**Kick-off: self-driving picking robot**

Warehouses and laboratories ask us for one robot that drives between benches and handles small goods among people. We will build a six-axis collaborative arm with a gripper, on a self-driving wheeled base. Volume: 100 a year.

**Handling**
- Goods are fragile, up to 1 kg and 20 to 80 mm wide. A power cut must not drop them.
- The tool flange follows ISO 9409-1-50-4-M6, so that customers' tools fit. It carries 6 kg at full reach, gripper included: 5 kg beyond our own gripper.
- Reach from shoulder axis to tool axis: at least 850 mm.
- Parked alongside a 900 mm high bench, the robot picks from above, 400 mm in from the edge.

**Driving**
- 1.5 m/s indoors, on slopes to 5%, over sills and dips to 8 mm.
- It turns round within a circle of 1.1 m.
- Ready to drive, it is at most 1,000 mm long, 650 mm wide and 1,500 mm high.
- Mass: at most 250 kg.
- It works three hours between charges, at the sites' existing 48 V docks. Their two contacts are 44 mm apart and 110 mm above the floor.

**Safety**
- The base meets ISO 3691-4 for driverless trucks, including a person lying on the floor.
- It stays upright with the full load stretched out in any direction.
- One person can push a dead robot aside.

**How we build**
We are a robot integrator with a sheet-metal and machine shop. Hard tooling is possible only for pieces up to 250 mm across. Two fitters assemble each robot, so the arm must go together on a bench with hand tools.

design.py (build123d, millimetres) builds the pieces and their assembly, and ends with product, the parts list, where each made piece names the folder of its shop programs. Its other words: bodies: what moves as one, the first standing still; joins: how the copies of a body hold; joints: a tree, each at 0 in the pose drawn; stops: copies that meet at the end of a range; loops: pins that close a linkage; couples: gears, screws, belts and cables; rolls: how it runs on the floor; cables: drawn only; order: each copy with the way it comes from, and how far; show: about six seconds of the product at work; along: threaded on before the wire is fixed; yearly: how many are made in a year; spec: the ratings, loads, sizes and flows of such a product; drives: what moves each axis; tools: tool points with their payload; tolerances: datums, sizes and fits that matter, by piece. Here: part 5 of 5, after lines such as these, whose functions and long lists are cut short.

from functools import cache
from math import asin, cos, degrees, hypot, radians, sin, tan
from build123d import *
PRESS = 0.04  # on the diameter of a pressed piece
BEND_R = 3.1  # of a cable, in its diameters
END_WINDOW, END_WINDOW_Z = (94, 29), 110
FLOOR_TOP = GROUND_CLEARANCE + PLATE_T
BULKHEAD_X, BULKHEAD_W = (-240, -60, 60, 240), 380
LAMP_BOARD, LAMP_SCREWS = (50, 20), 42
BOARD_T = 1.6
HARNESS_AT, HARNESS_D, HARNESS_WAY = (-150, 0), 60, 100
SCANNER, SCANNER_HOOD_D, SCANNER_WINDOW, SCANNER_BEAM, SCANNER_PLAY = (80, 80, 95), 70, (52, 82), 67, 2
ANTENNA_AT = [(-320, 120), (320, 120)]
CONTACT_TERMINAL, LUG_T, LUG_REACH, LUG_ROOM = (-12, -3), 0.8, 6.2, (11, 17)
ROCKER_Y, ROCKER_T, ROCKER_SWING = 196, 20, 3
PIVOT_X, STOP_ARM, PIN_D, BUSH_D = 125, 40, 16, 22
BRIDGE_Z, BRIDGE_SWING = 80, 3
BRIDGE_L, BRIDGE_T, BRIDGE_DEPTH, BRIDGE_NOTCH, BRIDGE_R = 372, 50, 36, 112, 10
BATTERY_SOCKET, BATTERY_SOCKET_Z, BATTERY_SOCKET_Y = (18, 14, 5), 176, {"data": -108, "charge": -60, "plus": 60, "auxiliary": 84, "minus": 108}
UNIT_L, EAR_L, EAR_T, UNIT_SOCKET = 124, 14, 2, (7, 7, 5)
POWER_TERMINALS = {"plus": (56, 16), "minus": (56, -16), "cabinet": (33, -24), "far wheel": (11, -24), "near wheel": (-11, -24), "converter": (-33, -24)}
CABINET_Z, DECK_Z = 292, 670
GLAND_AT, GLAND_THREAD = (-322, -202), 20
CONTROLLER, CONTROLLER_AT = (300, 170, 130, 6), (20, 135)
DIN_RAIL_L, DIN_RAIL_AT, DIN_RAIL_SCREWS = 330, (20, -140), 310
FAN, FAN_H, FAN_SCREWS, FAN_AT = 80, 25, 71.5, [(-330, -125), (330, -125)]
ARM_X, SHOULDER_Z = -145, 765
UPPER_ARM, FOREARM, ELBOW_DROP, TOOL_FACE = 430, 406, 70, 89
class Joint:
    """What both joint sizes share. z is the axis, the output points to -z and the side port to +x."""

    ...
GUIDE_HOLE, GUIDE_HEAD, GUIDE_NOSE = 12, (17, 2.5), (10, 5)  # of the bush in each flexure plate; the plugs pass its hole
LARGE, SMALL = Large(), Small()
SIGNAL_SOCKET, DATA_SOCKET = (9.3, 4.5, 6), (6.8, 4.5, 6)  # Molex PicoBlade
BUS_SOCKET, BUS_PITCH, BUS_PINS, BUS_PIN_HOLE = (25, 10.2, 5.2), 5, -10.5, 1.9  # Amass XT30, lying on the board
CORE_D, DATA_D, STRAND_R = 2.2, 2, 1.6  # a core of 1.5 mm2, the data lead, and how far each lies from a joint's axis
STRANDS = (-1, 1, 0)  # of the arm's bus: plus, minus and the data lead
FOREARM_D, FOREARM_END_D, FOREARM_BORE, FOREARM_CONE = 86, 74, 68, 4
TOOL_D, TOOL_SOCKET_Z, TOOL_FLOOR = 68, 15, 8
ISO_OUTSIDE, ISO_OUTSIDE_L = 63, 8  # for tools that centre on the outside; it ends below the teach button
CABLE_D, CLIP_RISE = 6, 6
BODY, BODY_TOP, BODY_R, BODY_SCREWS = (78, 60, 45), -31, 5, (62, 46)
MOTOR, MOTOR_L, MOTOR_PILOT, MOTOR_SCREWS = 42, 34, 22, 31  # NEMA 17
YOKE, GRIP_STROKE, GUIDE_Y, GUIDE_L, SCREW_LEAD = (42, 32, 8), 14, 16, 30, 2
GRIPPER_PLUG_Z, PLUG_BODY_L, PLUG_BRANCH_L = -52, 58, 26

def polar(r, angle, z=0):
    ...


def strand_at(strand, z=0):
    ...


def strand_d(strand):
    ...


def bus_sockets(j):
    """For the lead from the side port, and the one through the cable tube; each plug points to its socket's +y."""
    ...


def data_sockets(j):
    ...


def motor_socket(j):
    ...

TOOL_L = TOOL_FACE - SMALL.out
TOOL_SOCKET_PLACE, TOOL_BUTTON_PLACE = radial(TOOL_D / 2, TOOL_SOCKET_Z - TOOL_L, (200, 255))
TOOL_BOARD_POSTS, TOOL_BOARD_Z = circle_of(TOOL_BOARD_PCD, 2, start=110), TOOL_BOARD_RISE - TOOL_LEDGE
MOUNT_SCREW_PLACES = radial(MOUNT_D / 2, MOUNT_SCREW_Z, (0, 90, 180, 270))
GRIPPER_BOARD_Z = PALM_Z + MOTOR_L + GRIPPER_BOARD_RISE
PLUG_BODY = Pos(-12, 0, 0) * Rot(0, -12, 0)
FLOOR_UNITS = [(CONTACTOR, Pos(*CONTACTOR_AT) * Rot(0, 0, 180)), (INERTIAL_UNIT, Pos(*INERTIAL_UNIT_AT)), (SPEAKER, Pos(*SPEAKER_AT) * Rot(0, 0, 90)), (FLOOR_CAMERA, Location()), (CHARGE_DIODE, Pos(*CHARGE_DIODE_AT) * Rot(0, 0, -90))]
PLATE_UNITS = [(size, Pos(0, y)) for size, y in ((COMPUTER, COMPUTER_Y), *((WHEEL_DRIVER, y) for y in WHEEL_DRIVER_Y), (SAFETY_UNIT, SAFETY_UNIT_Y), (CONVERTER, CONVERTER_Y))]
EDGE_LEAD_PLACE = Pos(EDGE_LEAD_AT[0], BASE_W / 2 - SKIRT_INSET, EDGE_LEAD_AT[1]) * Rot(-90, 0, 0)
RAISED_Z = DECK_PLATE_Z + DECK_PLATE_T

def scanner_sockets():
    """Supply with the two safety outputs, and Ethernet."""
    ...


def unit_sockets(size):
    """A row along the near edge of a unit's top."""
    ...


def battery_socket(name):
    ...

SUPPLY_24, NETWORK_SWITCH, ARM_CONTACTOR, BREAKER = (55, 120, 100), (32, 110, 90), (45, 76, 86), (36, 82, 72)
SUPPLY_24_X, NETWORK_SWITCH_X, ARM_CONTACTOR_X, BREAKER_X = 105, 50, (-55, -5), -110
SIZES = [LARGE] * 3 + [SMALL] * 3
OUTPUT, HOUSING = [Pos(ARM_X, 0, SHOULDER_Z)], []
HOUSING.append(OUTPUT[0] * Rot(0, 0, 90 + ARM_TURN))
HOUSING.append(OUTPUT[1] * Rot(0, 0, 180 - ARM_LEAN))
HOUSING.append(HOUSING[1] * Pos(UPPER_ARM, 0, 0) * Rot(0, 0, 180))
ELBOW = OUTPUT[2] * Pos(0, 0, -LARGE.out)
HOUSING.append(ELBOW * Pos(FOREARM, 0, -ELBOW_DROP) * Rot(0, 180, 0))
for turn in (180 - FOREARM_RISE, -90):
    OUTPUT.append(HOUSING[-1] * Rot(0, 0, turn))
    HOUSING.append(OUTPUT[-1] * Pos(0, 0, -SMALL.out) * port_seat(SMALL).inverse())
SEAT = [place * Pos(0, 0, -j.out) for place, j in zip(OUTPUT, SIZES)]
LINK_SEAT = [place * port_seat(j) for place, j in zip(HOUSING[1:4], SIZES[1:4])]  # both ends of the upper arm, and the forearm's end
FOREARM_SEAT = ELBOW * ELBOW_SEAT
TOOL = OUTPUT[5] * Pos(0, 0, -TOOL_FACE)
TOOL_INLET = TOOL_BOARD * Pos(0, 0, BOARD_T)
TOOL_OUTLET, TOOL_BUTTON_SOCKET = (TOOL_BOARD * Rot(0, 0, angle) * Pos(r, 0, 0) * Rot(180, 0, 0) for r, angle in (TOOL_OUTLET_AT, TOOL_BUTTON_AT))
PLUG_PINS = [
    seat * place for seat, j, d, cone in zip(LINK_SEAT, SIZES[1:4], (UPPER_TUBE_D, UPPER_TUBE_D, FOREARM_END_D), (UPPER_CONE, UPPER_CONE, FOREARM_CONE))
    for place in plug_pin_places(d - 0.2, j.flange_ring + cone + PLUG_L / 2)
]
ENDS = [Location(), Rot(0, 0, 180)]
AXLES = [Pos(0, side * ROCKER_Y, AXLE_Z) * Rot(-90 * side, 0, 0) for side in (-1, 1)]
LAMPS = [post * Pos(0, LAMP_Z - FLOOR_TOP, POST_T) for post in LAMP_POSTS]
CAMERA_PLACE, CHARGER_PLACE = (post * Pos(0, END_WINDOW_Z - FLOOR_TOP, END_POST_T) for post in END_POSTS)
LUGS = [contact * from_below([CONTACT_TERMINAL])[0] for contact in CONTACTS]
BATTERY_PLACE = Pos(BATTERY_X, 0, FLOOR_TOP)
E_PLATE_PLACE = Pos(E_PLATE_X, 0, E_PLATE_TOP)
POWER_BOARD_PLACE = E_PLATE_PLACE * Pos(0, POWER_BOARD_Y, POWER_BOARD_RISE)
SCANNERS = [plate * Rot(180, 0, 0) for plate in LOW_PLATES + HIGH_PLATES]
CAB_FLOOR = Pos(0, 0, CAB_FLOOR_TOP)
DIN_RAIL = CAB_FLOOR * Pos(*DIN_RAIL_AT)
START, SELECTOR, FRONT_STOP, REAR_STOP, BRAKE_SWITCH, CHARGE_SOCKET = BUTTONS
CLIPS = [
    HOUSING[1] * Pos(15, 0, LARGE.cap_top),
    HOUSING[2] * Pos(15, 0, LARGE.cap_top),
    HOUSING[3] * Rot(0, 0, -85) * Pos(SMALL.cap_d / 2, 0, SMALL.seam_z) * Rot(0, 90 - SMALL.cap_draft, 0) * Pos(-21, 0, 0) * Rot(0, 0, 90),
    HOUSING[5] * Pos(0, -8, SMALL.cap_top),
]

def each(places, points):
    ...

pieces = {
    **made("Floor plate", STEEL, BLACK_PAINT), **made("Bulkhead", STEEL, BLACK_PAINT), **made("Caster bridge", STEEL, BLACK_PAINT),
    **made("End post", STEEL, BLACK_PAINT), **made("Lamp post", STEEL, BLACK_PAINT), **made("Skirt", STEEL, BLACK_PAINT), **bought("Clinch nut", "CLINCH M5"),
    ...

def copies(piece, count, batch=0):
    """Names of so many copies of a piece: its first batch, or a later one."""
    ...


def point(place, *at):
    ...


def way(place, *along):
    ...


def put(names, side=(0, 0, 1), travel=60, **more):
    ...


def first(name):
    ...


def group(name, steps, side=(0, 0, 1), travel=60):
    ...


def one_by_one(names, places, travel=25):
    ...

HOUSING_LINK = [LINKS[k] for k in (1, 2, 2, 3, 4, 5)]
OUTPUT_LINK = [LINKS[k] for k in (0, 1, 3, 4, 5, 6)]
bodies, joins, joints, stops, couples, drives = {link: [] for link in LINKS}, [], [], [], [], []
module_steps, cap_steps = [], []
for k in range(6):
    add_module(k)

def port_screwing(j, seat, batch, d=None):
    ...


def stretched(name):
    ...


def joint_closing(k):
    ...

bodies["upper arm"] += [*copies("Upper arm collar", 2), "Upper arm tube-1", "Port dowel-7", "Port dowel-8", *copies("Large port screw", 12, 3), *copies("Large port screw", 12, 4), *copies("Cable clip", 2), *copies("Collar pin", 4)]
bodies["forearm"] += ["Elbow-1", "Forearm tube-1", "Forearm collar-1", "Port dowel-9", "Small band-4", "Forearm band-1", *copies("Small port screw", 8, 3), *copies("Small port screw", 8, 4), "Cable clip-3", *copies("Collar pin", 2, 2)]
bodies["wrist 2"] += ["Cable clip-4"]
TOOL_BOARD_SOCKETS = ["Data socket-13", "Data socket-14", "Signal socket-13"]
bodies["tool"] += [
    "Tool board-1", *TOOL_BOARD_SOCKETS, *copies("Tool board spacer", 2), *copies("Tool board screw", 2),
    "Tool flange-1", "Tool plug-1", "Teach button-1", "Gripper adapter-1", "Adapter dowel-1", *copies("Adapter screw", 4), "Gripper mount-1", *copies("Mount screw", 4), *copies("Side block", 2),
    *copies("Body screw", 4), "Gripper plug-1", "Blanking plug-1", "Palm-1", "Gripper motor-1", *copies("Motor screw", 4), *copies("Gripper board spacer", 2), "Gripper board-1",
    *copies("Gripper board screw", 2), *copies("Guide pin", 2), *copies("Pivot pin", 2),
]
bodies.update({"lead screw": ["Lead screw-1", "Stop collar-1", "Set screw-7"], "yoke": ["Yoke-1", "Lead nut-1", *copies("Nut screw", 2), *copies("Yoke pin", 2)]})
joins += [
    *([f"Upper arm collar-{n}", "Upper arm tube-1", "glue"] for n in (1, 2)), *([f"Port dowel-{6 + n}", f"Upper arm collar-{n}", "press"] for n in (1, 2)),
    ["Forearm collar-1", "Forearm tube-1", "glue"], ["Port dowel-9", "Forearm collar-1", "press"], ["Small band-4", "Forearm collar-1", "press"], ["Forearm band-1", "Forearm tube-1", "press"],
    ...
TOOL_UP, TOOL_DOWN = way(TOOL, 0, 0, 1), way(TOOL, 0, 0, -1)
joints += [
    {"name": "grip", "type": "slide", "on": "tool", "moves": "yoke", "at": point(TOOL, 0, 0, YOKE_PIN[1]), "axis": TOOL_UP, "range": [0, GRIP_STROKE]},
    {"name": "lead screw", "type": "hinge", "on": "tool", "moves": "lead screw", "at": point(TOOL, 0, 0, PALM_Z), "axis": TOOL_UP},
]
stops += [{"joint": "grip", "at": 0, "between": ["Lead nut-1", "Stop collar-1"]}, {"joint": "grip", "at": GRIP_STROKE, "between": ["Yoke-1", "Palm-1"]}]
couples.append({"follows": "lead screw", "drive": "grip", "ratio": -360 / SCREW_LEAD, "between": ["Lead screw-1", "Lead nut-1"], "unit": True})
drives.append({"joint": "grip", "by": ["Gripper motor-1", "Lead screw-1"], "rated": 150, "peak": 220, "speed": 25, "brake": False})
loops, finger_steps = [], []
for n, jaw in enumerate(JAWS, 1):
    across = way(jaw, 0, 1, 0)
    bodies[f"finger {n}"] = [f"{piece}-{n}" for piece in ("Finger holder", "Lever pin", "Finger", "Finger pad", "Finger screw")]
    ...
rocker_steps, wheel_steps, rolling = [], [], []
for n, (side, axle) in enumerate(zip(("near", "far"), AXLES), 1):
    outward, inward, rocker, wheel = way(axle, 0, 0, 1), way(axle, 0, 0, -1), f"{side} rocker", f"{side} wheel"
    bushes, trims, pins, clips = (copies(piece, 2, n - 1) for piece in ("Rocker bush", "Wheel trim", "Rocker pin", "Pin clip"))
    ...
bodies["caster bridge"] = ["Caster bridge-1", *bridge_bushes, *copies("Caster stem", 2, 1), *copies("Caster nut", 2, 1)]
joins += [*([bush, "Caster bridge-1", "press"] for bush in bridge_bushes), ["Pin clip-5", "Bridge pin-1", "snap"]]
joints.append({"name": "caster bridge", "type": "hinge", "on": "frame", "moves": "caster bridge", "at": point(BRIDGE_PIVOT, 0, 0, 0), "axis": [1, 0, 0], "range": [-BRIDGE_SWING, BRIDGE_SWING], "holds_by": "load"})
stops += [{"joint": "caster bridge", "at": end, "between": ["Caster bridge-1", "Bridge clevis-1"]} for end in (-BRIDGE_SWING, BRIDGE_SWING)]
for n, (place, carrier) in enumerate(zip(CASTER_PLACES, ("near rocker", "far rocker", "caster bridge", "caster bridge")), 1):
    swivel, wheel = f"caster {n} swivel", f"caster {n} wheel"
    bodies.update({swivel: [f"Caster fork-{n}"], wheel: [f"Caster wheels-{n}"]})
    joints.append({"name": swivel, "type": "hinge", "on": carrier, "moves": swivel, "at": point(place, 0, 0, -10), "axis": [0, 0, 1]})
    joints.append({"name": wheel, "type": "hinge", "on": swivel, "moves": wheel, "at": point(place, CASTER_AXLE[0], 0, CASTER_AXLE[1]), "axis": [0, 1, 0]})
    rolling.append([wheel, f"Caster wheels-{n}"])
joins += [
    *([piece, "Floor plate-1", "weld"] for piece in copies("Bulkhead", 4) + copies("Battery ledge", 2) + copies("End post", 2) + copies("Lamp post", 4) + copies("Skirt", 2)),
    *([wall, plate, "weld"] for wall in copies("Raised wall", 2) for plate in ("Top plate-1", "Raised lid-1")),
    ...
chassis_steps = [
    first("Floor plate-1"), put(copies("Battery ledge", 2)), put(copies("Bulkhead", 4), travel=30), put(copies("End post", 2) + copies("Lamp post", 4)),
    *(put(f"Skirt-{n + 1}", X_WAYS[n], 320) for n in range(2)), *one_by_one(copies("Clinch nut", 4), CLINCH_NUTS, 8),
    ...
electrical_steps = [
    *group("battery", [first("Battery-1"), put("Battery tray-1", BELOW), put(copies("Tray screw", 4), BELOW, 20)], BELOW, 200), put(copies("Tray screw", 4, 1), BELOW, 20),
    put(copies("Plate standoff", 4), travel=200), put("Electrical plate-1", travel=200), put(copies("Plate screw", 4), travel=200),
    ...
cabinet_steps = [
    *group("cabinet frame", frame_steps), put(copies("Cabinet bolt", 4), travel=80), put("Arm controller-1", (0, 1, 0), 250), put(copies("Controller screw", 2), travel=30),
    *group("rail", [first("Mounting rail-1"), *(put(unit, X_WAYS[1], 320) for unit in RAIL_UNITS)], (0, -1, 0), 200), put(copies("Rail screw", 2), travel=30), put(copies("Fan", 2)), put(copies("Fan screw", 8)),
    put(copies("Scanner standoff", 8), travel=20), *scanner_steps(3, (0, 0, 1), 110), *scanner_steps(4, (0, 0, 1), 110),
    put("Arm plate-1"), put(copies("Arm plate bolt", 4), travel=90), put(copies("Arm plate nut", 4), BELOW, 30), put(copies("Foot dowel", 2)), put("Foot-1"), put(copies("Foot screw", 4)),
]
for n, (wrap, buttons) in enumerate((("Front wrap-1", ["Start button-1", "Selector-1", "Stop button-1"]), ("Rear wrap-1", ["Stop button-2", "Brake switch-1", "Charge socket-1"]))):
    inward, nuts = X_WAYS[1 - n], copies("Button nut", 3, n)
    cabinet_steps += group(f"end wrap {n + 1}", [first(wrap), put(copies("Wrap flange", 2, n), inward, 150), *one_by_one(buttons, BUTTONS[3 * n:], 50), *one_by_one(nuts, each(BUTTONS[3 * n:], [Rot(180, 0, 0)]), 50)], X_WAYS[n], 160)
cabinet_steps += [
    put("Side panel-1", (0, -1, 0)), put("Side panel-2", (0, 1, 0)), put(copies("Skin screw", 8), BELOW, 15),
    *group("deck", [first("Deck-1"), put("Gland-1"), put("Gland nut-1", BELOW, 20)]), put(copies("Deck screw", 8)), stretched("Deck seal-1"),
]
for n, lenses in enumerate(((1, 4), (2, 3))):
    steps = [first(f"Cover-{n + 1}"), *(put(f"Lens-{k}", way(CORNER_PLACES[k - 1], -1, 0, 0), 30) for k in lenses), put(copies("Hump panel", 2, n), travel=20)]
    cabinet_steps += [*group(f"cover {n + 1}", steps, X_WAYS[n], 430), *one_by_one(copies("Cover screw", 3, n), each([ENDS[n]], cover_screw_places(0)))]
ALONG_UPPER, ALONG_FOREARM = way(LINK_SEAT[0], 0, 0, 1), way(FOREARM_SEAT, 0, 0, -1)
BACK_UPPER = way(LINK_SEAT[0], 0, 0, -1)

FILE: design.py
gripper_steps = [
    first("Palm-1"), put(copies("Guide pin", 2), TOOL_DOWN, 40),
    put(["Gripper motor-1", "Lead screw-1", "Lead nut-1"], TOOL_UP), put(copies("Motor screw", 4), TOOL_DOWN, 40), put("Yoke-1", TOOL_DOWN, 30), put(copies("Nut screw", 2), TOOL_DOWN, 30),
    put("Stop collar-1", TOOL_DOWN, 15), put("Set screw-7", way(TOOL, 0, 1, 0), 10), *finger_steps,
    put(copies("Gripper board spacer", 2), TOOL_UP, 20), put("Gripper board-1", TOOL_UP, 20), put(copies("Gripper board screw", 2), TOOL_UP, 20),
    put(copies("Side block", 2), TOOL_UP), put("Gripper mount-1", TOOL_UP), put(copies("Body screw", 4), TOOL_UP, 70), put("Blanking plug-1", way(TOOL, 1, 0, 0), 20),
]
upper_tube_steps = [
    first("Upper arm tube-1"), put("Upper arm collar-1", BACK_UPPER), put("Upper arm collar-2", ALONG_UPPER), *one_by_one(copies("Collar pin", 4), PLUG_PINS),
    put("Port dowel-7", BACK_UPPER, 30), put("Port dowel-8", ALONG_UPPER, 30),
]
forearm_steps = [first("Forearm tube-1"), put("Forearm collar-1", ALONG_FOREARM), *one_by_one(copies("Collar pin", 2, 2), PLUG_PINS[4:]), put("Port dowel-9", ALONG_FOREARM, 30)]
tool_flange_steps = [
    first("Tool flange-1"), *one_by_one(["Tool plug-1", "Teach button-1"], each([SEAT[5]], [TOOL_SOCKET_PLACE, TOOL_BUTTON_PLACE])), put(copies("Tool board spacer", 2), TOOL_UP, 30),
    *group("tool board", [first("Tool board-1"), put(TOOL_BOARD_SOCKETS[0], TOOL_UP, 15), put(TOOL_BOARD_SOCKETS[1:], TOOL_DOWN, 15)], TOOL_UP, 30), put(copies("Tool board screw", 2), TOOL_UP, 30),
]
# The arm is joined on the bench, where a driver reaches every port screw. Each lead is drawn on and plugged in as its link is joined; the caps go on last.
bench_steps = [
    *module_steps[0], *group("shoulder joint", module_steps[1], way(SEAT[1], 0, 0, 1)), *joint_closing(1),
    *group("upper tube", upper_tube_steps, ALONG_UPPER), *port_screwing(LARGE, LINK_SEAT[0], 3),
    *group("elbow joint", module_steps[2], ALONG_UPPER), *port_screwing(LARGE, LINK_SEAT[1], 4), put("Elbow-1", way(SEAT[2], 0, 0, -1)), *joint_closing(2),
    *group("forearm tube", forearm_steps, ALONG_FOREARM), *port_screwing(SMALL, FOREARM_SEAT, 4, FOREARM_D), stretched("Forearm band-1"),
    *group("wrist 1 joint", module_steps[3], ALONG_FOREARM), *port_screwing(SMALL, LINK_SEAT[2], 3), stretched("Small band-4"),
    *group("wrist 2 joint", module_steps[4], way(SEAT[3], 0, 0, -1)), *joint_closing(3),
    *group("tool joint", module_steps[5], way(SEAT[4], 0, 0, -1)), *joint_closing(4),
    *group("tool flange", tool_flange_steps, TOOL_DOWN), *joint_closing(5),
]
arm_steps = [
    *group("arm", bench_steps), *joint_closing(0), *cap_steps,
    *group("adapter", [first("Gripper adapter-1"), put("Adapter dowel-1", TOOL_UP, 20)], TOOL_DOWN), put(copies("Adapter screw", 4), TOOL_DOWN),
    *group("gripper", gripper_steps, TOOL_DOWN), *one_by_one(copies("Mount screw", 4), each([TOOL], MOUNT_SCREW_PLACES)), put("Gripper plug-1", way(TOOL, -1, 0, 0), 20),
    *one_by_one(copies("Cable clip", 4), CLIPS),
]


# ================================================================ wiring
def lead(d, finish, *way_points):
    """A cable laid from corner to corner with bends of BEND_R diameters; a link's name says what carries the corners after it."""
    link, path, through = "frame", [], []
    for item in way_points:
        if isinstance(item, str):
            link = item
        else:
            path.append((link, Vector(item)))
    legs = [(b - a).normalized() for (_, a), (_, b) in zip(path, path[1:])]
    for (link, corner), before, after in zip(path, legs[:1] + legs, legs + legs[-1:]):
        reach = BEND_R * d * tan(radians(before.get_angle(after)) / 2)
        for at, heading in ((corner - before * reach, before), (corner + after * reach, after)):
            if not through or (at - Vector(through[-1][1])).length > 0.5:
                through.append([link, [round(v, 2) for v in at], [round(v, 4) for v in heading]])
    return {"d": d, "finish": finish, "through": through}


def hanging(d, finish, *way_points):
    """A cable that hangs free: (link, point), with its heading where a clip or plug sets it."""
    at = [Vector(p[1]) for p in way_points]
    headings = [Vector(p[2]) if len(p) > 2 else (at[k + 1] - at[k]).normalized() + (at[k] - at[k - 1]).normalized() for k, p in enumerate(way_points)]
    return {"d": d, "finish": finish, "through": [[p[0], list(p[1]), [round(v, 4) for v in heading.normalized()]] for p, heading in zip(way_points, headings)]}


def arch(d, finish, start, z, end, *via):
    """Up from one terminal, level at the height z through the corners given in plan, and down to another."""
    return lead(d, finish, start, (*start[:2], z), *((x, y, z) for x, y in via), (*end[:2], z), end)


def in_module(k, *points):
    return [point(HOUSING[k], *at) for at in points]


def bus_end(place, strand, beyond=0):
    return point(place, strand * BUS_PITCH / 2, BUS_SOCKET[0] / 2 + beyond, BUS_SOCKET[2] / 2)


def port_way(k, strand):
    """From a drive board's underside, round the brake, over the motor's sleeve and into the side port."""
    j, post = SIZES[k], Joint.post_angles[0]
    drop, y = j.sleeve_d / 2 + 3, (CORE_D + 0.3) * (0, 1, -1)[strand]
    if strand:
        r, z = j.bus_r + strand * BUS_PITCH / 2, j.board_z - BUS_SOCKET[2] / 2
        start = [bus_end(bus_sockets(j)[0], strand, beyond) for beyond in (0, 5)] + [polar(r, post, z), (r + 4, y, z)]
    else:
        r, z = j.brake_d / 2 + 4, j.board_z - DATA_SOCKET[2] - 6.5
        start = [point(data_sockets(j)[0], 0, 0, DATA_SOCKET[2]), polar(j.data_r, j.port_data_angle, z), polar(r, post, z), (r + 3, r / 3, z)]
    return [HOUSING_LINK[k], *in_module(k, *start, (drop, y, j.shield_z + 4), (drop, y, 0))]


def tube_way(k, strand):
    """From a drive board's top, over and down through the cable tube; it twists only between the two strain reliefs."""
    j = SIZES[k]
    crest = min(j.cap_top - j.cap_wall - 1.5, j.flexure_z + 12)
    start = [bus_end(bus_sockets(j)[1], strand, beyond) for beyond in (0, 7)] if strand else [point(data_sockets(j)[1], 0, 0, DATA_SOCKET[2])]
    x, y, _ = strand_at(strand)
    return [HOUSING_LINK[k], *in_module(k, *start, (*start[-1][:2], crest), (x, y, crest), (x, y, j.flexure_z - GUIDE_NOSE[1])), OUTPUT_LINK[k], *in_module(k, (x, y, j.tube_z), (x, y, j.flange_floor - 3))]


def bus_leads(strand):
    """One strand of the bus, from the controller to the last drive board."""
    start, aside = controller[1], 2.5 * strand
    ways = [
        [(start[0] + aside, *start[1:]), (start[0] + aside, start[1], 520), (ARM_X + aside, 0, 540), *backward(tube_way(0, strand))],
        [*port_way(0, strand), *backward(tube_way(1, strand))],
        [*port_way(1, strand), *backward(port_way(2, strand))],
        [*tube_way(2, strand), point(ELBOW, 0, aside, -30), point(ELBOW, 35, aside, -ELBOW_DROP), *backward(port_way(3, strand))],
        *([*tube_way(k, strand), *backward(port_way(k + 1, strand))] for k in (3, 4)),
    ]
    return [lead(strand_d(strand), (GREY, BLACK, RED)[strand], *way_points) for way_points in ways]


def backward(way_points):
    """The same way from its other end."""
    links, link = [], "frame"
    for item in way_points:
        if isinstance(item, str):
            link = item
        else:
            links.append((link, item))
    return [item for pair in reversed(links) for item in pair]


def module_leads(k):
    """Motor, brake and absolute encoder of one joint."""
    j, link = SIZES[k], HOUSING_LINK[k]
    plug, coil = point(motor_socket(j), 0, 0, j.socket[2]), polar(j.stator_d / 2 - 3.2, j.motor_angle, j.stack_z + j.stack_l + j.end_turns)
    brake, encoder = (lambda r, z: polar(r, j.brake_lead_angle, z)), (lambda r, z: polar(r, j.encoder_lead_angle, z))
    down, brake_z, encoder_z, encoder_r = way(HOUSING[k], 0, 0, -1), j.brake_z + j.brake_h / 2, j.flexure_z - 2, j.encoder_d / 2
    return [
        hanging(j.motor_lead_d, RED, *((link, at, down) for at in in_module(k, plug, coil))),
        lead(1.5, BLUE, link, *in_module(k, brake(j.brake_d / 2, brake_z), brake(j.socket_r, brake_z), brake(j.socket_r, j.board_z - SIGNAL_SOCKET[2]))),
        lead(1, GREY, link, *in_module(k, encoder(encoder_r, encoder_z), encoder(encoder_r + 9, encoder_z + 3), encoder(encoder_r + 9, j.board_z + BOARD_T + SIGNAL_SOCKET[2]))),
    ]


def tool_lead(board_socket, place):
    """From under the tool board to the tool socket or the teach button."""
    return lead(1.5, GREY, "tool", point(board_socket, 0, 0, SIGNAL_SOCKET[2]), point(board_socket, 0, 0, TOOL_BOARD_Z + TOOL_L - TOOL_SOCKET_Z), point(SEAT[5] * place, 0, 0, -12))


def sockets_of(size, place):
    return [point(place, x, y, z + UNIT_SOCKET[2]) for x, y, z in unit_sockets(size)]


def terminal(size, x, side, across=0):
    """A screw terminal on the shoulder of a unit on the mounting rail."""
    return point(DIN_RAIL, x + across, side * (size[1] / 2 - 7), size[2] - 16)


def through_clip(n, link, sense=1):
    return (link, point(CLIPS[n], 0, 0, CLIP_RISE), way(CLIPS[n], sense, 0, 0))


RED, BLUE, GREY, BLACK, GREEN, ORANGE = "#b02a22 rubber", "#24459c rubber", "#77797b rubber", "black rubber", "#3f8f8c rubber", "#d9741a rubber"
computer, near_driver, far_driver, safety, converter = (sockets_of(size, E_PLATE_PLACE * place) for size, place in PLATE_UNITS)
contactor, inertial, speaker, floor_camera, diode = (sockets_of(size, Pos(0, 0, FLOOR_TOP) * place) for size, place in FLOOR_UNITS)
controller = sockets_of(CONTROLLER, CAB_FLOOR * Pos(*CONTROLLER_AT))
power = {name: point(POWER_BOARD_PLACE, x, y, BOARD_T + 8) for name, (x, y) in POWER_TERMINALS.items()}
LANE = BULKHEAD_W / 2  # the looms run outside this, over the rockers
NOTCH_Y = (SCANNER[1] + BRIDGE_NOTCH) / 4  # between the rear scanner and the caster bridge
NOTCH_Z = (BRIDGE_Z + BRIDGE_DEPTH / 2 + point(SCANNERS[1], 0, 0, SCANNER[2])[2]) / 2  # under that scanner, and clear of the bridge's swing
battery = {name: point(BATTERY_PLACE * battery_socket(name), 0, 0, -BATTERY_SOCKET[2]) for name in BATTERY_SOCKET_Y}
CONTACTOR_1, CONTACTOR_2 = ARM_CONTACTOR_X


def to_cabinet(d, finish, start, z, hole, level, *rest):
    """From the electrical plate up through the grommet, at its own place in it, and on at a level of its own."""
    x, y = HARNESS_AT[0] + hole[0], HARNESS_AT[1] + hole[1]
    return lead(d, finish, start, (*start[:2], z), (x, y, z + 10), (x, y, level), *rest)


def onto(end, level):
    return (*end[:2], level), end


def to_lamp(n, start, z, lane):
    """Along a lane and down onto the upper edge of a lamp board."""
    end = point(LAMPS[n], 0, LAMP_BOARD[1] / 2 - 2, 3 + BOARD_T + 1.5)
    return arch(3, GREY, start, z, end, (start[0], lane), (end[0] - (45 if end[0] > 0 else -45), lane))


def to_button(place, level, y):
    back, behind = point(place, 0, 0, -42), point(place, 0, 0, -70)
    return (behind[0] * 0.8, y, level), (behind[0] * 0.9, behind[1], behind[2] - 60), behind, back


def loop_between(a, b):
    return lead(3, GREY, point(a, 0, 0, -42), point(a, 0, 0, -62), point(b, 0, 0, -62), point(b, 0, 0, -42))


def from_battery(d, finish, name, x, *rest):
    """Out through the front bulkhead's window as far as x, and on."""
    return lead(d, finish, battery[name], (x, *battery[name][1:]), *rest)


def to_wheel(n, start, z):
    x, y, top = point(AXLES[n], 0, 0, -110)
    return lead(7, ORANGE, start, (*start[:2], z), (start[0] + 25, y, z), (x, y, z), ("near rocker", "far rocker")[n], (x, y, top + 30))


def to_low_scanner(finish, start, z, n, plug, lane):
    """Along a lane, and straight into the side of a scanner under the top plate."""
    end = point(SCANNERS[n] * scanner_sockets()[plug], 0, 0, -3)
    return lead(4, finish, start, (*start[:2], z), (start[0], lane, z), (end[0], lane, z), end)


def onto_high_scanner(n, plug, level):
    """Down beside the plate of a scanner in the cabinet's floor, and into its side."""
    place = SCANNERS[n] * scanner_sockets()[plug]
    return *onto(point(place, 0, 0, 28), level), point(place, 0, 0, -3)


def under_beam(end, at, level, low):
    """To a terminal in front of a low scanner: down beside the scanner, behind its field, and on under its beam."""
    return (*at, level), (*at, low), *onto(end, low)


def to_antenna(start, z, at, lane):
    return lead(3, BLACK, start, (*start[:2], z), (start[0], lane, z), (at[0], lane, z), (*at, z - 14), (*at, RAISED_Z - 12))


def to_edge(start, z, lane, end):
    hole = end * EDGE_LEAD_PLACE
    inside = point(hole, 0, 0, -22)
    return lead(3, BLACK, start, (*start[:2], z), (start[0], lane, z), (inside[0], lane, z), (*inside[:2], z - 12), inside, point(hole, 0, 0, 0))


GRIPPER_PLUG = TOOL * Pos(-BODY[0] / 2, 0, GRIPPER_PLUG_Z)
PLUG_TOP, TOOL_SOCKET = GRIPPER_PLUG * PLUG_BODY * Pos(0, 0, PLUG_BODY_L), SEAT[5] * TOOL_SOCKET_PLACE
BOARD_TOP = GRIPPER_BOARD_Z + BOARD_T

# Rails
#   48 V, 2 A: the battery's auxiliary output > selector. At ON it feeds the coil of the main contactor; at OFF, the brake switch, whose key
#     lifts both wheel brakes through the drivers' release inputs, so that one person can push the robot.
#   48 V, 20 A: charging contacts or charge socket > charge diode (1.2 W, into the floor plate) > the battery's own charge port. Its 25 A fuse is the weakest link:
#     socket and diode bear 30 A, and the cores are 2.5 mm2. Contacts and socket are dead off the charger; a pack that has cut off takes charge, and OFF is off on the dock too.
#   48 V, 60 A: battery (its own fuse and protection board) > main contactor > power board, with fuses: each wheel driver 20 A, base converter 5 A, cabinet 30 A.
#   48 V, 15 A: cabinet > 16 A breaker > two safety contactors in series > the arm controller's bus switch > arm bus, from drive board to drive board.
#     Its cores are 1.5 mm2 and its plugs 15 A all the way. The controller holds it to 15 A, and to 30 A for the second that speeding up takes.
#   12 V, 7 A: base converter > computer.
#   24 V, 2.5 A: base converter > safety controller > the four scanners (1 A), edges, buttons and the arm contactors' coils.
#   24 V, 5 A: breaker > cabinet converter > the arm controller's logic, network switch and fans; no stop cuts it.
#   24 V, 1 A: last drive board > 1 A fuse > tool board > tool socket > black lead > gripper board.
#   24 V, 2 A: the arm controller's tool output > the second poles of both safety contactors, in series > green cable > gripper board, which takes either feed.
#     A stop button cuts both feeds. The lead screw then holds the goods, and its knurled collar opens the fingers by hand.
# Drivers and inputs
#   Arm motors: the bridge on each joint's drive board (large 12 A, and 17 A for a second, on 18 A plugs; small 3 A and 6 A, on 8 A plugs), red lead.
#   Arm brakes: its low-side switch, blue lead. They close only at standstill or when the power fails; the lever under each cap lifts one by hand.
#   Absolute encoders: its serial input, grey lead; the motor's encoder head sits on the board. The data lead carries CAN from board to board.
#   Tool board: turns CAN into the tool socket's RS-485, and reads the teach button. Gripper motor: the gripper board, commanded by the black lead.
#   Wheel motors, brakes and encoders: the wheel drivers, orange hybrid cables; CAN from the computer.
#   Scanners, contact edges, stop buttons and start button: safety controller. It reads wheel speed from the drivers and picks the scanners' fields by it.
#     A scanner or an edge makes a protective stop: the wheels ramp down and lose their torque, and the arm controller, told on its two-channel safeguard input,
#     ramps the arm down and holds it under power. A stop button does the same, and 0.6 s later the arm contactors drop.
#     The low scanners guard the way ahead and behind: their beam is 149 above the floor and fans 63 degrees to each side, over the robot's whole width.
#     At full speed their field is 1.3 m long: 0.2 s to answer (0.3 m), braking at 1.5 m/s2 (0.75 m), and a margin. The high ones, in the gap, guard the arm and the turns all round.
#   Arm stowed: the arm controller's safe home output to the safety controller, on two of the five cores of the safeguard lead. Both channels are on only while the arm
#     rests in the pose as drawn, over the deck. With either off, the wheels ramp down, lose their torque and are braked.
#   Scans and the safety controller's state go to the computer by Ethernet.
#   Battery: its gauge tells the computer charge, current and temperature by CAN, so that it docks in time and knows that the contacts have made.
#   Charge diode: voltage on the contacts, or a plug's bridge on the socket's pilot pins, opens its contact to the safety controller, which takes the wheels' torque away.
#     To leave the dock the computer first has the pack open its charge port; the charger then switches off, and the contacts part with no current.
#   Cameras, inertial unit, antennas, speaker and lamps: computer. Fans: cabinet converter; one blows in through the floor, the other out.
# Limits that the controllers keep
#   The base drives and turns only with the arm stowed, and the arm leaves that pose only once the base stands.
#   With a field muted for docking the base creeps at 0.01 m/s. In the 0.2 s to answer it goes 2, and so stops within the 4 that a contact edge stands proud at the ends.
#   On the spot the base turns at 0.1 rad/s at most, so that a contact edge stops it before its cover touches someone lying beside it.
#   The shoulder speeds up and slows down with 5 rad/s2 at most, in a stop too; a front caster would lift at 9.
#   The green cable slides in its clips, and its loop under the elbow pays out 150. While it is clipped on, the base is held to -150 .. 180 degrees and each
#     wrist to +-90, from the pose as drawn. For whole turns it is taken off, and the tool socket alone feeds the gripper.
cables = [
    # 48 V in the base
    from_battery(6, RED, "plus", contactor[2][0], contactor[2]),
    from_battery(3, GREY, "auxiliary", contactor[1][0], (*contactor[1][:2], 130), contactor[1]),
    from_battery(6, BLACK, "minus", 270, (270, LANE + 15, BATTERY_SOCKET_Z), (power["minus"][0] + 8, LANE + 15, BATTERY_SOCKET_Z), *onto(power["minus"], BATTERY_SOCKET_Z)),
    from_battery(
        8, RED, "charge", 280, (280, -LANE - 15, BATTERY_SOCKET_Z), (-215, -LANE - 15, BATTERY_SOCKET_Z), (-215, -NOTCH_Y, BATTERY_SOCKET_Z),
        *under_beam(diode[4], (-285, -NOTCH_Y), BATTERY_SOCKET_Z, NOTCH_Z),
    ),
    arch(6, RED, contactor[0], 184, power["plus"], (contactor[0][0], LANE + 8), (power["plus"][0], LANE + 8)),
    *(
        lead(3.5, finish, point(lug, 0, -LUG_REACH, 10), (pole[0], *point(lug, 0, -LUG_REACH, 0)[1:]), pole)
        for finish, lug, pole in zip((RED, BLACK), LUGS, diode[3::-2])
    ),
    arch(6, BLACK, power["near wheel"], 168, near_driver[1]), arch(6, BLACK, power["far wheel"], 162, far_driver[2]), arch(5, BLACK, power["converter"], 168, converter[1]),
    to_wheel(0, near_driver[0], 178), to_wheel(1, far_driver[0], 186),
    # 12 V, 24 V and signals in the base
    arch(4, RED, converter[0], 200, computer[0]), arch(4, RED, converter[2], 166, safety[10]),
    arch(3, GREY, computer[5], 156, near_driver[2]), arch(3, GREY, near_driver[3], 152, far_driver[3]), arch(3, GREY, near_driver[5], 152, far_driver[5]),
    arch(3, GREY, safety[6], 174, near_driver[4]), arch(3, GREY, safety[7], 170, far_driver[4]),
    to_low_scanner(BLACK, safety[8], 206, 0, 0, -LANE - 6), to_low_scanner(BLACK, safety[0], 206, 1, 0, LANE + 6),
    to_low_scanner(BLUE, computer[14], 202, 0, 1, -LANE - 11), to_low_scanner(BLUE, computer[13], 202, 1, 1, LANE + 11), arch(4, BLUE, safety[9], 192, computer[15]),
    from_battery(4, GREY, "data", 262, (262, -LANE - 24, BATTERY_SOCKET_Z), (computer[16][0], -LANE - 24, BATTERY_SOCKET_Z), *onto(computer[16], BATTERY_SOCKET_Z)),
    lead(3, GREY, safety[14], (*safety[14][:2], 190), (-200, NOTCH_Y, 190), *under_beam(diode[2], (-262, 30), 190, NOTCH_Z)),
    to_edge(safety[5], 180, LANE + 22, ENDS[0]), to_edge(safety[1], 180, -LANE - 22, ENDS[1]),
    to_lamp(0, computer[6], 190, LANE + 16), to_lamp(1, computer[1], 190, LANE + 16), to_lamp(2, computer[2], 190, -LANE - 16), to_lamp(3, computer[7], 190, -LANE - 16),
    to_antenna(computer[3], 210, ANTENNA_AT[0], LANE + 12), to_antenna(computer[8], 210, ANTENNA_AT[1], LANE + 12),
    arch(3, GREY, computer[9], 180, inertial[0], (computer[9][0], -LANE - 9), (inertial[0][0], -LANE - 9)),
    lead(3, GREY, computer[10], (*computer[10][:2], 178), (computer[10][0], -LANE - 4, 178), (304, -LANE - 4, 178), *under_beam(speaker[0], (304, -66), 178, 103)),
    arch(4, BLACK, computer[12], 160, floor_camera[0], (computer[12][0], -55), (floor_camera[0][0], -55)),
    lead(4, BLACK, computer[11], (*computer[11][:2], 184), (computer[11][0], -LANE - 6, 184), (312, -LANE - 6, 184), (312, -74, 184), (312, -74, END_WINDOW_Z), point(CAMERA_PLACE, 0, 0, -20), point(CAMERA_PLACE, 0, 0, 0)),
    # from the base into the cabinet
    to_cabinet(8, BLACK, power["cabinet"], 205, (0, 12), 410, *onto(terminal(BREAKER, BREAKER_X, 1), 410)),
    to_cabinet(5, BLUE, computer[4], 196, (0, -14), 440, *onto(terminal(NETWORK_SWITCH, NETWORK_SWITCH_X, 1, -8), 440)),
    to_cabinet(4, GREY, safety[4], 196, (14, 0), 425, *onto(terminal(ARM_CONTACTOR, CONTACTOR_1, 1, -14), 425)),
    to_cabinet(4, GREY, safety[3], 200, (14, 12), 480, *to_button(FRONT_STOP, 480, 20)),
    to_cabinet(4, GREY, safety[2], 196, (-14, 0), 480, *to_button(REAR_STOP, 480, 20)),
    to_cabinet(4, BLACK, safety[12], 204, (7, -20), 385, (200, -20, 385), *onto_high_scanner(2, 0, 385)),
    to_cabinet(4, BLACK, safety[13], 208, (-7, -20), 385, *onto_high_scanner(3, 0, 385)),
    loop_between(FRONT_STOP * Pos(0, -6, 0), START),
    to_cabinet(4, GREY, safety[11], 200, (14, -12), 466, *onto(controller[5], 466)),
    to_cabinet(3, GREY, far_driver[6], 200, (-14, -12), 450, *to_button(BRAKE_SWITCH, 450, 20)),
    lead(
        3, GREY, contactor[1], (*contactor[1][:2], 150), (contactor[1][0], 100, 196), (contactor[1][0], LANE + 4, 196), (HARNESS_AT[0] - 14, LANE + 4, 196), (HARNESS_AT[0] - 14, 12, 204),
        (HARNESS_AT[0] - 14, 12, 490), *to_button(SELECTOR, 490, -20),
    ),
    lead(
        8, RED, *under_beam(diode[0], (-285, NOTCH_Y), 176, NOTCH_Z)[::-1], (-215, NOTCH_Y, 176), (*HARNESS_AT, 190), (*HARNESS_AT, 400), *to_button(CHARGE_SOCKET, 400, 60),
    ),
    # in the cabinet
    arch(7, BLACK, terminal(BREAKER, BREAKER_X, -1, 8), 400, terminal(ARM_CONTACTOR, CONTACTOR_1, -1)),
    arch(7, BLACK, terminal(ARM_CONTACTOR, CONTACTOR_1, 1), 400, terminal(ARM_CONTACTOR, CONTACTOR_2, 1)),
    arch(3, GREY, terminal(ARM_CONTACTOR, CONTACTOR_1, 1, 14), 385, terminal(ARM_CONTACTOR, CONTACTOR_2, 1, -14)),
    arch(7, BLACK, terminal(ARM_CONTACTOR, CONTACTOR_2, -1), 462, controller[2]),
    arch(5, BLACK, terminal(BREAKER, BREAKER_X, -1, -8), 420, terminal(SUPPLY_24, SUPPLY_24_X, -1)),
    arch(3, RED, terminal(SUPPLY_24, SUPPLY_24_X, 1, -16), 410, terminal(NETWORK_SWITCH, NETWORK_SWITCH_X, 1, 10)),
    *(arch(2.5, RED, terminal(SUPPLY_24, SUPPLY_24_X, 1, across), z, point(CAB_FLOOR, *at, FAN_H), (SUPPLY_24_X + DIN_RAIL_AT[0] + across, at[1])) for at, across, z in zip(FAN_AT, (0, 16), (405, 401))),
    arch(5, BLUE, terminal(NETWORK_SWITCH, NETWORK_SWITCH_X, -1), 470, controller[3]),
    arch(4, RED, terminal(SUPPLY_24, SUPPLY_24_X, 1, -8), 456, controller[4]),
    *(lead(4, BLUE, *onto(terminal(NETWORK_SWITCH, NETWORK_SWITCH_X, -1, across), 448)[::-1], *onto_high_scanner(n, 1, 448)) for n, across in ((2, 9), (3, -9))),
    arch(4, RED, controller[0], 474, terminal(ARM_CONTACTOR, CONTACTOR_1, -1, -14)),
    arch(3, RED, terminal(ARM_CONTACTOR, CONTACTOR_1, -1, 14), 385, terminal(ARM_CONTACTOR, CONTACTOR_2, -1, -14)),
    lead(3, GREY, *to_button(SELECTOR * Pos(0, 6, 0), 500, -30)[::-1], *to_button(BRAKE_SWITCH * Pos(0, 6, 0), 500, -30)),
    # the arm's bus
    *(cable for strand in STRANDS for cable in bus_leads(strand)),
    lead(DATA_D, GREY, *tube_way(5, 0), point(TOOL_INLET, 0, 0, DATA_SOCKET[2])),
    tool_lead(TOOL_OUTLET, TOOL_SOCKET_PLACE), tool_lead(TOOL_BUTTON_SOCKET, TOOL_BUTTON_PLACE),
    *(cable for k in range(6) for cable in module_leads(k)),
    # the gripper
    hanging(
        4.5, BLACK, ("tool", point(TOOL_SOCKET, 0, 0, 28), way(TOOL_SOCKET, 0, 0, 1)), ("tool", point(TOOL, -92, -30, 26)), ("tool", point(TOOL, -122, -24, 18)), ("tool", point(TOOL, -134, -2, 12)),
        ("tool", point(TOOL, -116, 12, 20)), ("tool", point(TOOL, -84, 6, 26)), ("tool", point(PLUG_TOP, 0, 0, 0), way(PLUG_TOP, 0, 0, -1)),
    ),
    *(
        lead(1.2, finish, "tool", *(point(TOOL, x, 1.25 * (k - (len(cores) - 1) / 2), z) for x, z in corners_of_way))
        for cores, corners_of_way in (
            ((RED, BLACK, BLUE, GREY, ORANGE, GREEN), ((-BODY[0] / 2 + 6, GRIPPER_PLUG_Z), (-26, GRIPPER_PLUG_Z), (-26, BODY_TOP - 4), (-19, BOARD_TOP + 1))),
            ((RED, BLACK, BLUE, GREEN), ((19, BOARD_TOP + 1), (29, BOARD_TOP + 1), (29, GRIPPER_PLUG_Z - 10), (MOTOR / 2, GRIPPER_PLUG_Z - 10))),
        )
        for k, finish in enumerate(cores)
    ),
    hanging(
        CABLE_D, GREEN, ("frame", terminal(ARM_CONTACTOR, CONTACTOR_2, -1, 14), (0, 0, 1)), ("frame", (-30, -160, 490)), ("frame", (-260, -140, 510)), ("frame", (*GLAND_AT, 620), (0, 0, 1)), ("frame", (*GLAND_AT, DECK_Z + 36), (0, 0, 1)),
        ("frame", (-309, -183, 757)), ("frame", (-277, -130, 805)), ("frame", (-239, -50, 847)), ("upper arm", (-216, 43, 865)), ("upper arm", (-220, 89, 834)), ("upper arm", (-227, 147, 784)),
        ("upper arm", (-224, 232, 744)), ("upper arm", (-193, 266, 712)), ("upper arm", (-155, 264, 735)), through_clip(0, "upper arm"), ("upper arm", (-194, 248, 980)), through_clip(1, "upper arm", -1),
        ("upper arm", (-236, 260, 1211)), ("upper arm", (-221, 268, 1237)), ("upper arm", (-202, 280, 1212)), ("forearm", (-177, 293, 1181)), ("forearm", (-146, 286, 1158)), ("forearm", (-132, 262, 1178)),
        ("forearm", (-141, 232, 1214)), ("forearm", (-134, 190, 1250)), ("forearm", (-100, 136, 1275)), ("forearm", (-9, 75, 1294)), ("forearm", (102, 4, 1289)), through_clip(2, "forearm", -1),
        ("forearm", (211, -12, 1283)), ("wrist 2", (232, 53, 1293)), ("wrist 2", (245, 126, 1306)), through_clip(3, "wrist 2", -1), ("wrist 2", (312, 158, 1307)), ("wrist 2", (317, 186, 1277)),
        ("tool", (291, 195, 1216)), ("tool", (245, 187, 1151)), ("tool", point(GRIPPER_PLUG, -10, 52, 4)), ("tool", point(GRIPPER_PLUG * PLUG_BODY, 0, PLUG_BRANCH_L, 0), way(TOOL, 0, -1, 0)),
    ),
]

product = {
    "name": "Cobot arm on a mobile base",
    "yearly": 100,
    "pieces": pieces,
    "bodies": bodies,
    "joins": joins,
    "joints": joints,
    "stops": stops,
    "loops": loops,
    "couples": couples,
    "drives": drives,
    "tools": [{"on": "Tool flange-1", "at": point(TOOL, 0, 0, 0), "payload_kg": 5}],  # the flange's rating, 6 kg with a gripper; these soft fingers are for goods to 1 kg
    "rolls": {"along": [1, 0, 0], "wheels": rolling},
    "cables": cables,
    "order": chassis_steps + electrical_steps + cabinet_steps + arm_steps,
    "show": [
        {"move": {"roll": 400}, "seconds": 1.2},
        {"move": {"base": -75, "shoulder": 35, "elbow": -5, "wrist 1": 30}, "seconds": 1.4},
        {"move": {"grip": GRIP_STROKE - 3}, "seconds": 0.5},
        {"move": {"base": 20, "shoulder": 0, "elbow": -20, "wrist 1": -20, "wrist 2": 35, "tool": 90}, "seconds": 1.4},
        {"move": {"base": 0, "shoulder": 5, "elbow": 25, "wrist 1": 30, "wrist 2": 0, "tool": 0}, "seconds": 1.1},
        {"move": {"grip": 0}, "seconds": 0.4},
    ],
    "tolerances": {  # these press fits stay tight at their limits of size
        **{f"{j.name} output flange": {"features": [{"at": [(j.tube_d - PRESS) / 2, 0, j.tube_z + j.tube_d / 2], "size": "H7"}]} for j in (LARGE, SMALL)},
        "Rocker bush": {"features": [{"at": [(BUSH_D + PRESS) / 2, 0, -ROCKER_T / 4], "size": "h6"}]},
        # no press fit: tools centre on it, and it lies within the standard's h8
        "Tool flange": {"features": [{"at": [ISO_OUTSIDE / 2, 0, ISO_OUTSIDE_L / 2 - TOOL_L], "size": "h6"}]},
    },
    "spec": {"grams": 215000, "volts": 48, "mates": [["Tool flange-1", "PCD 50"]]},
}
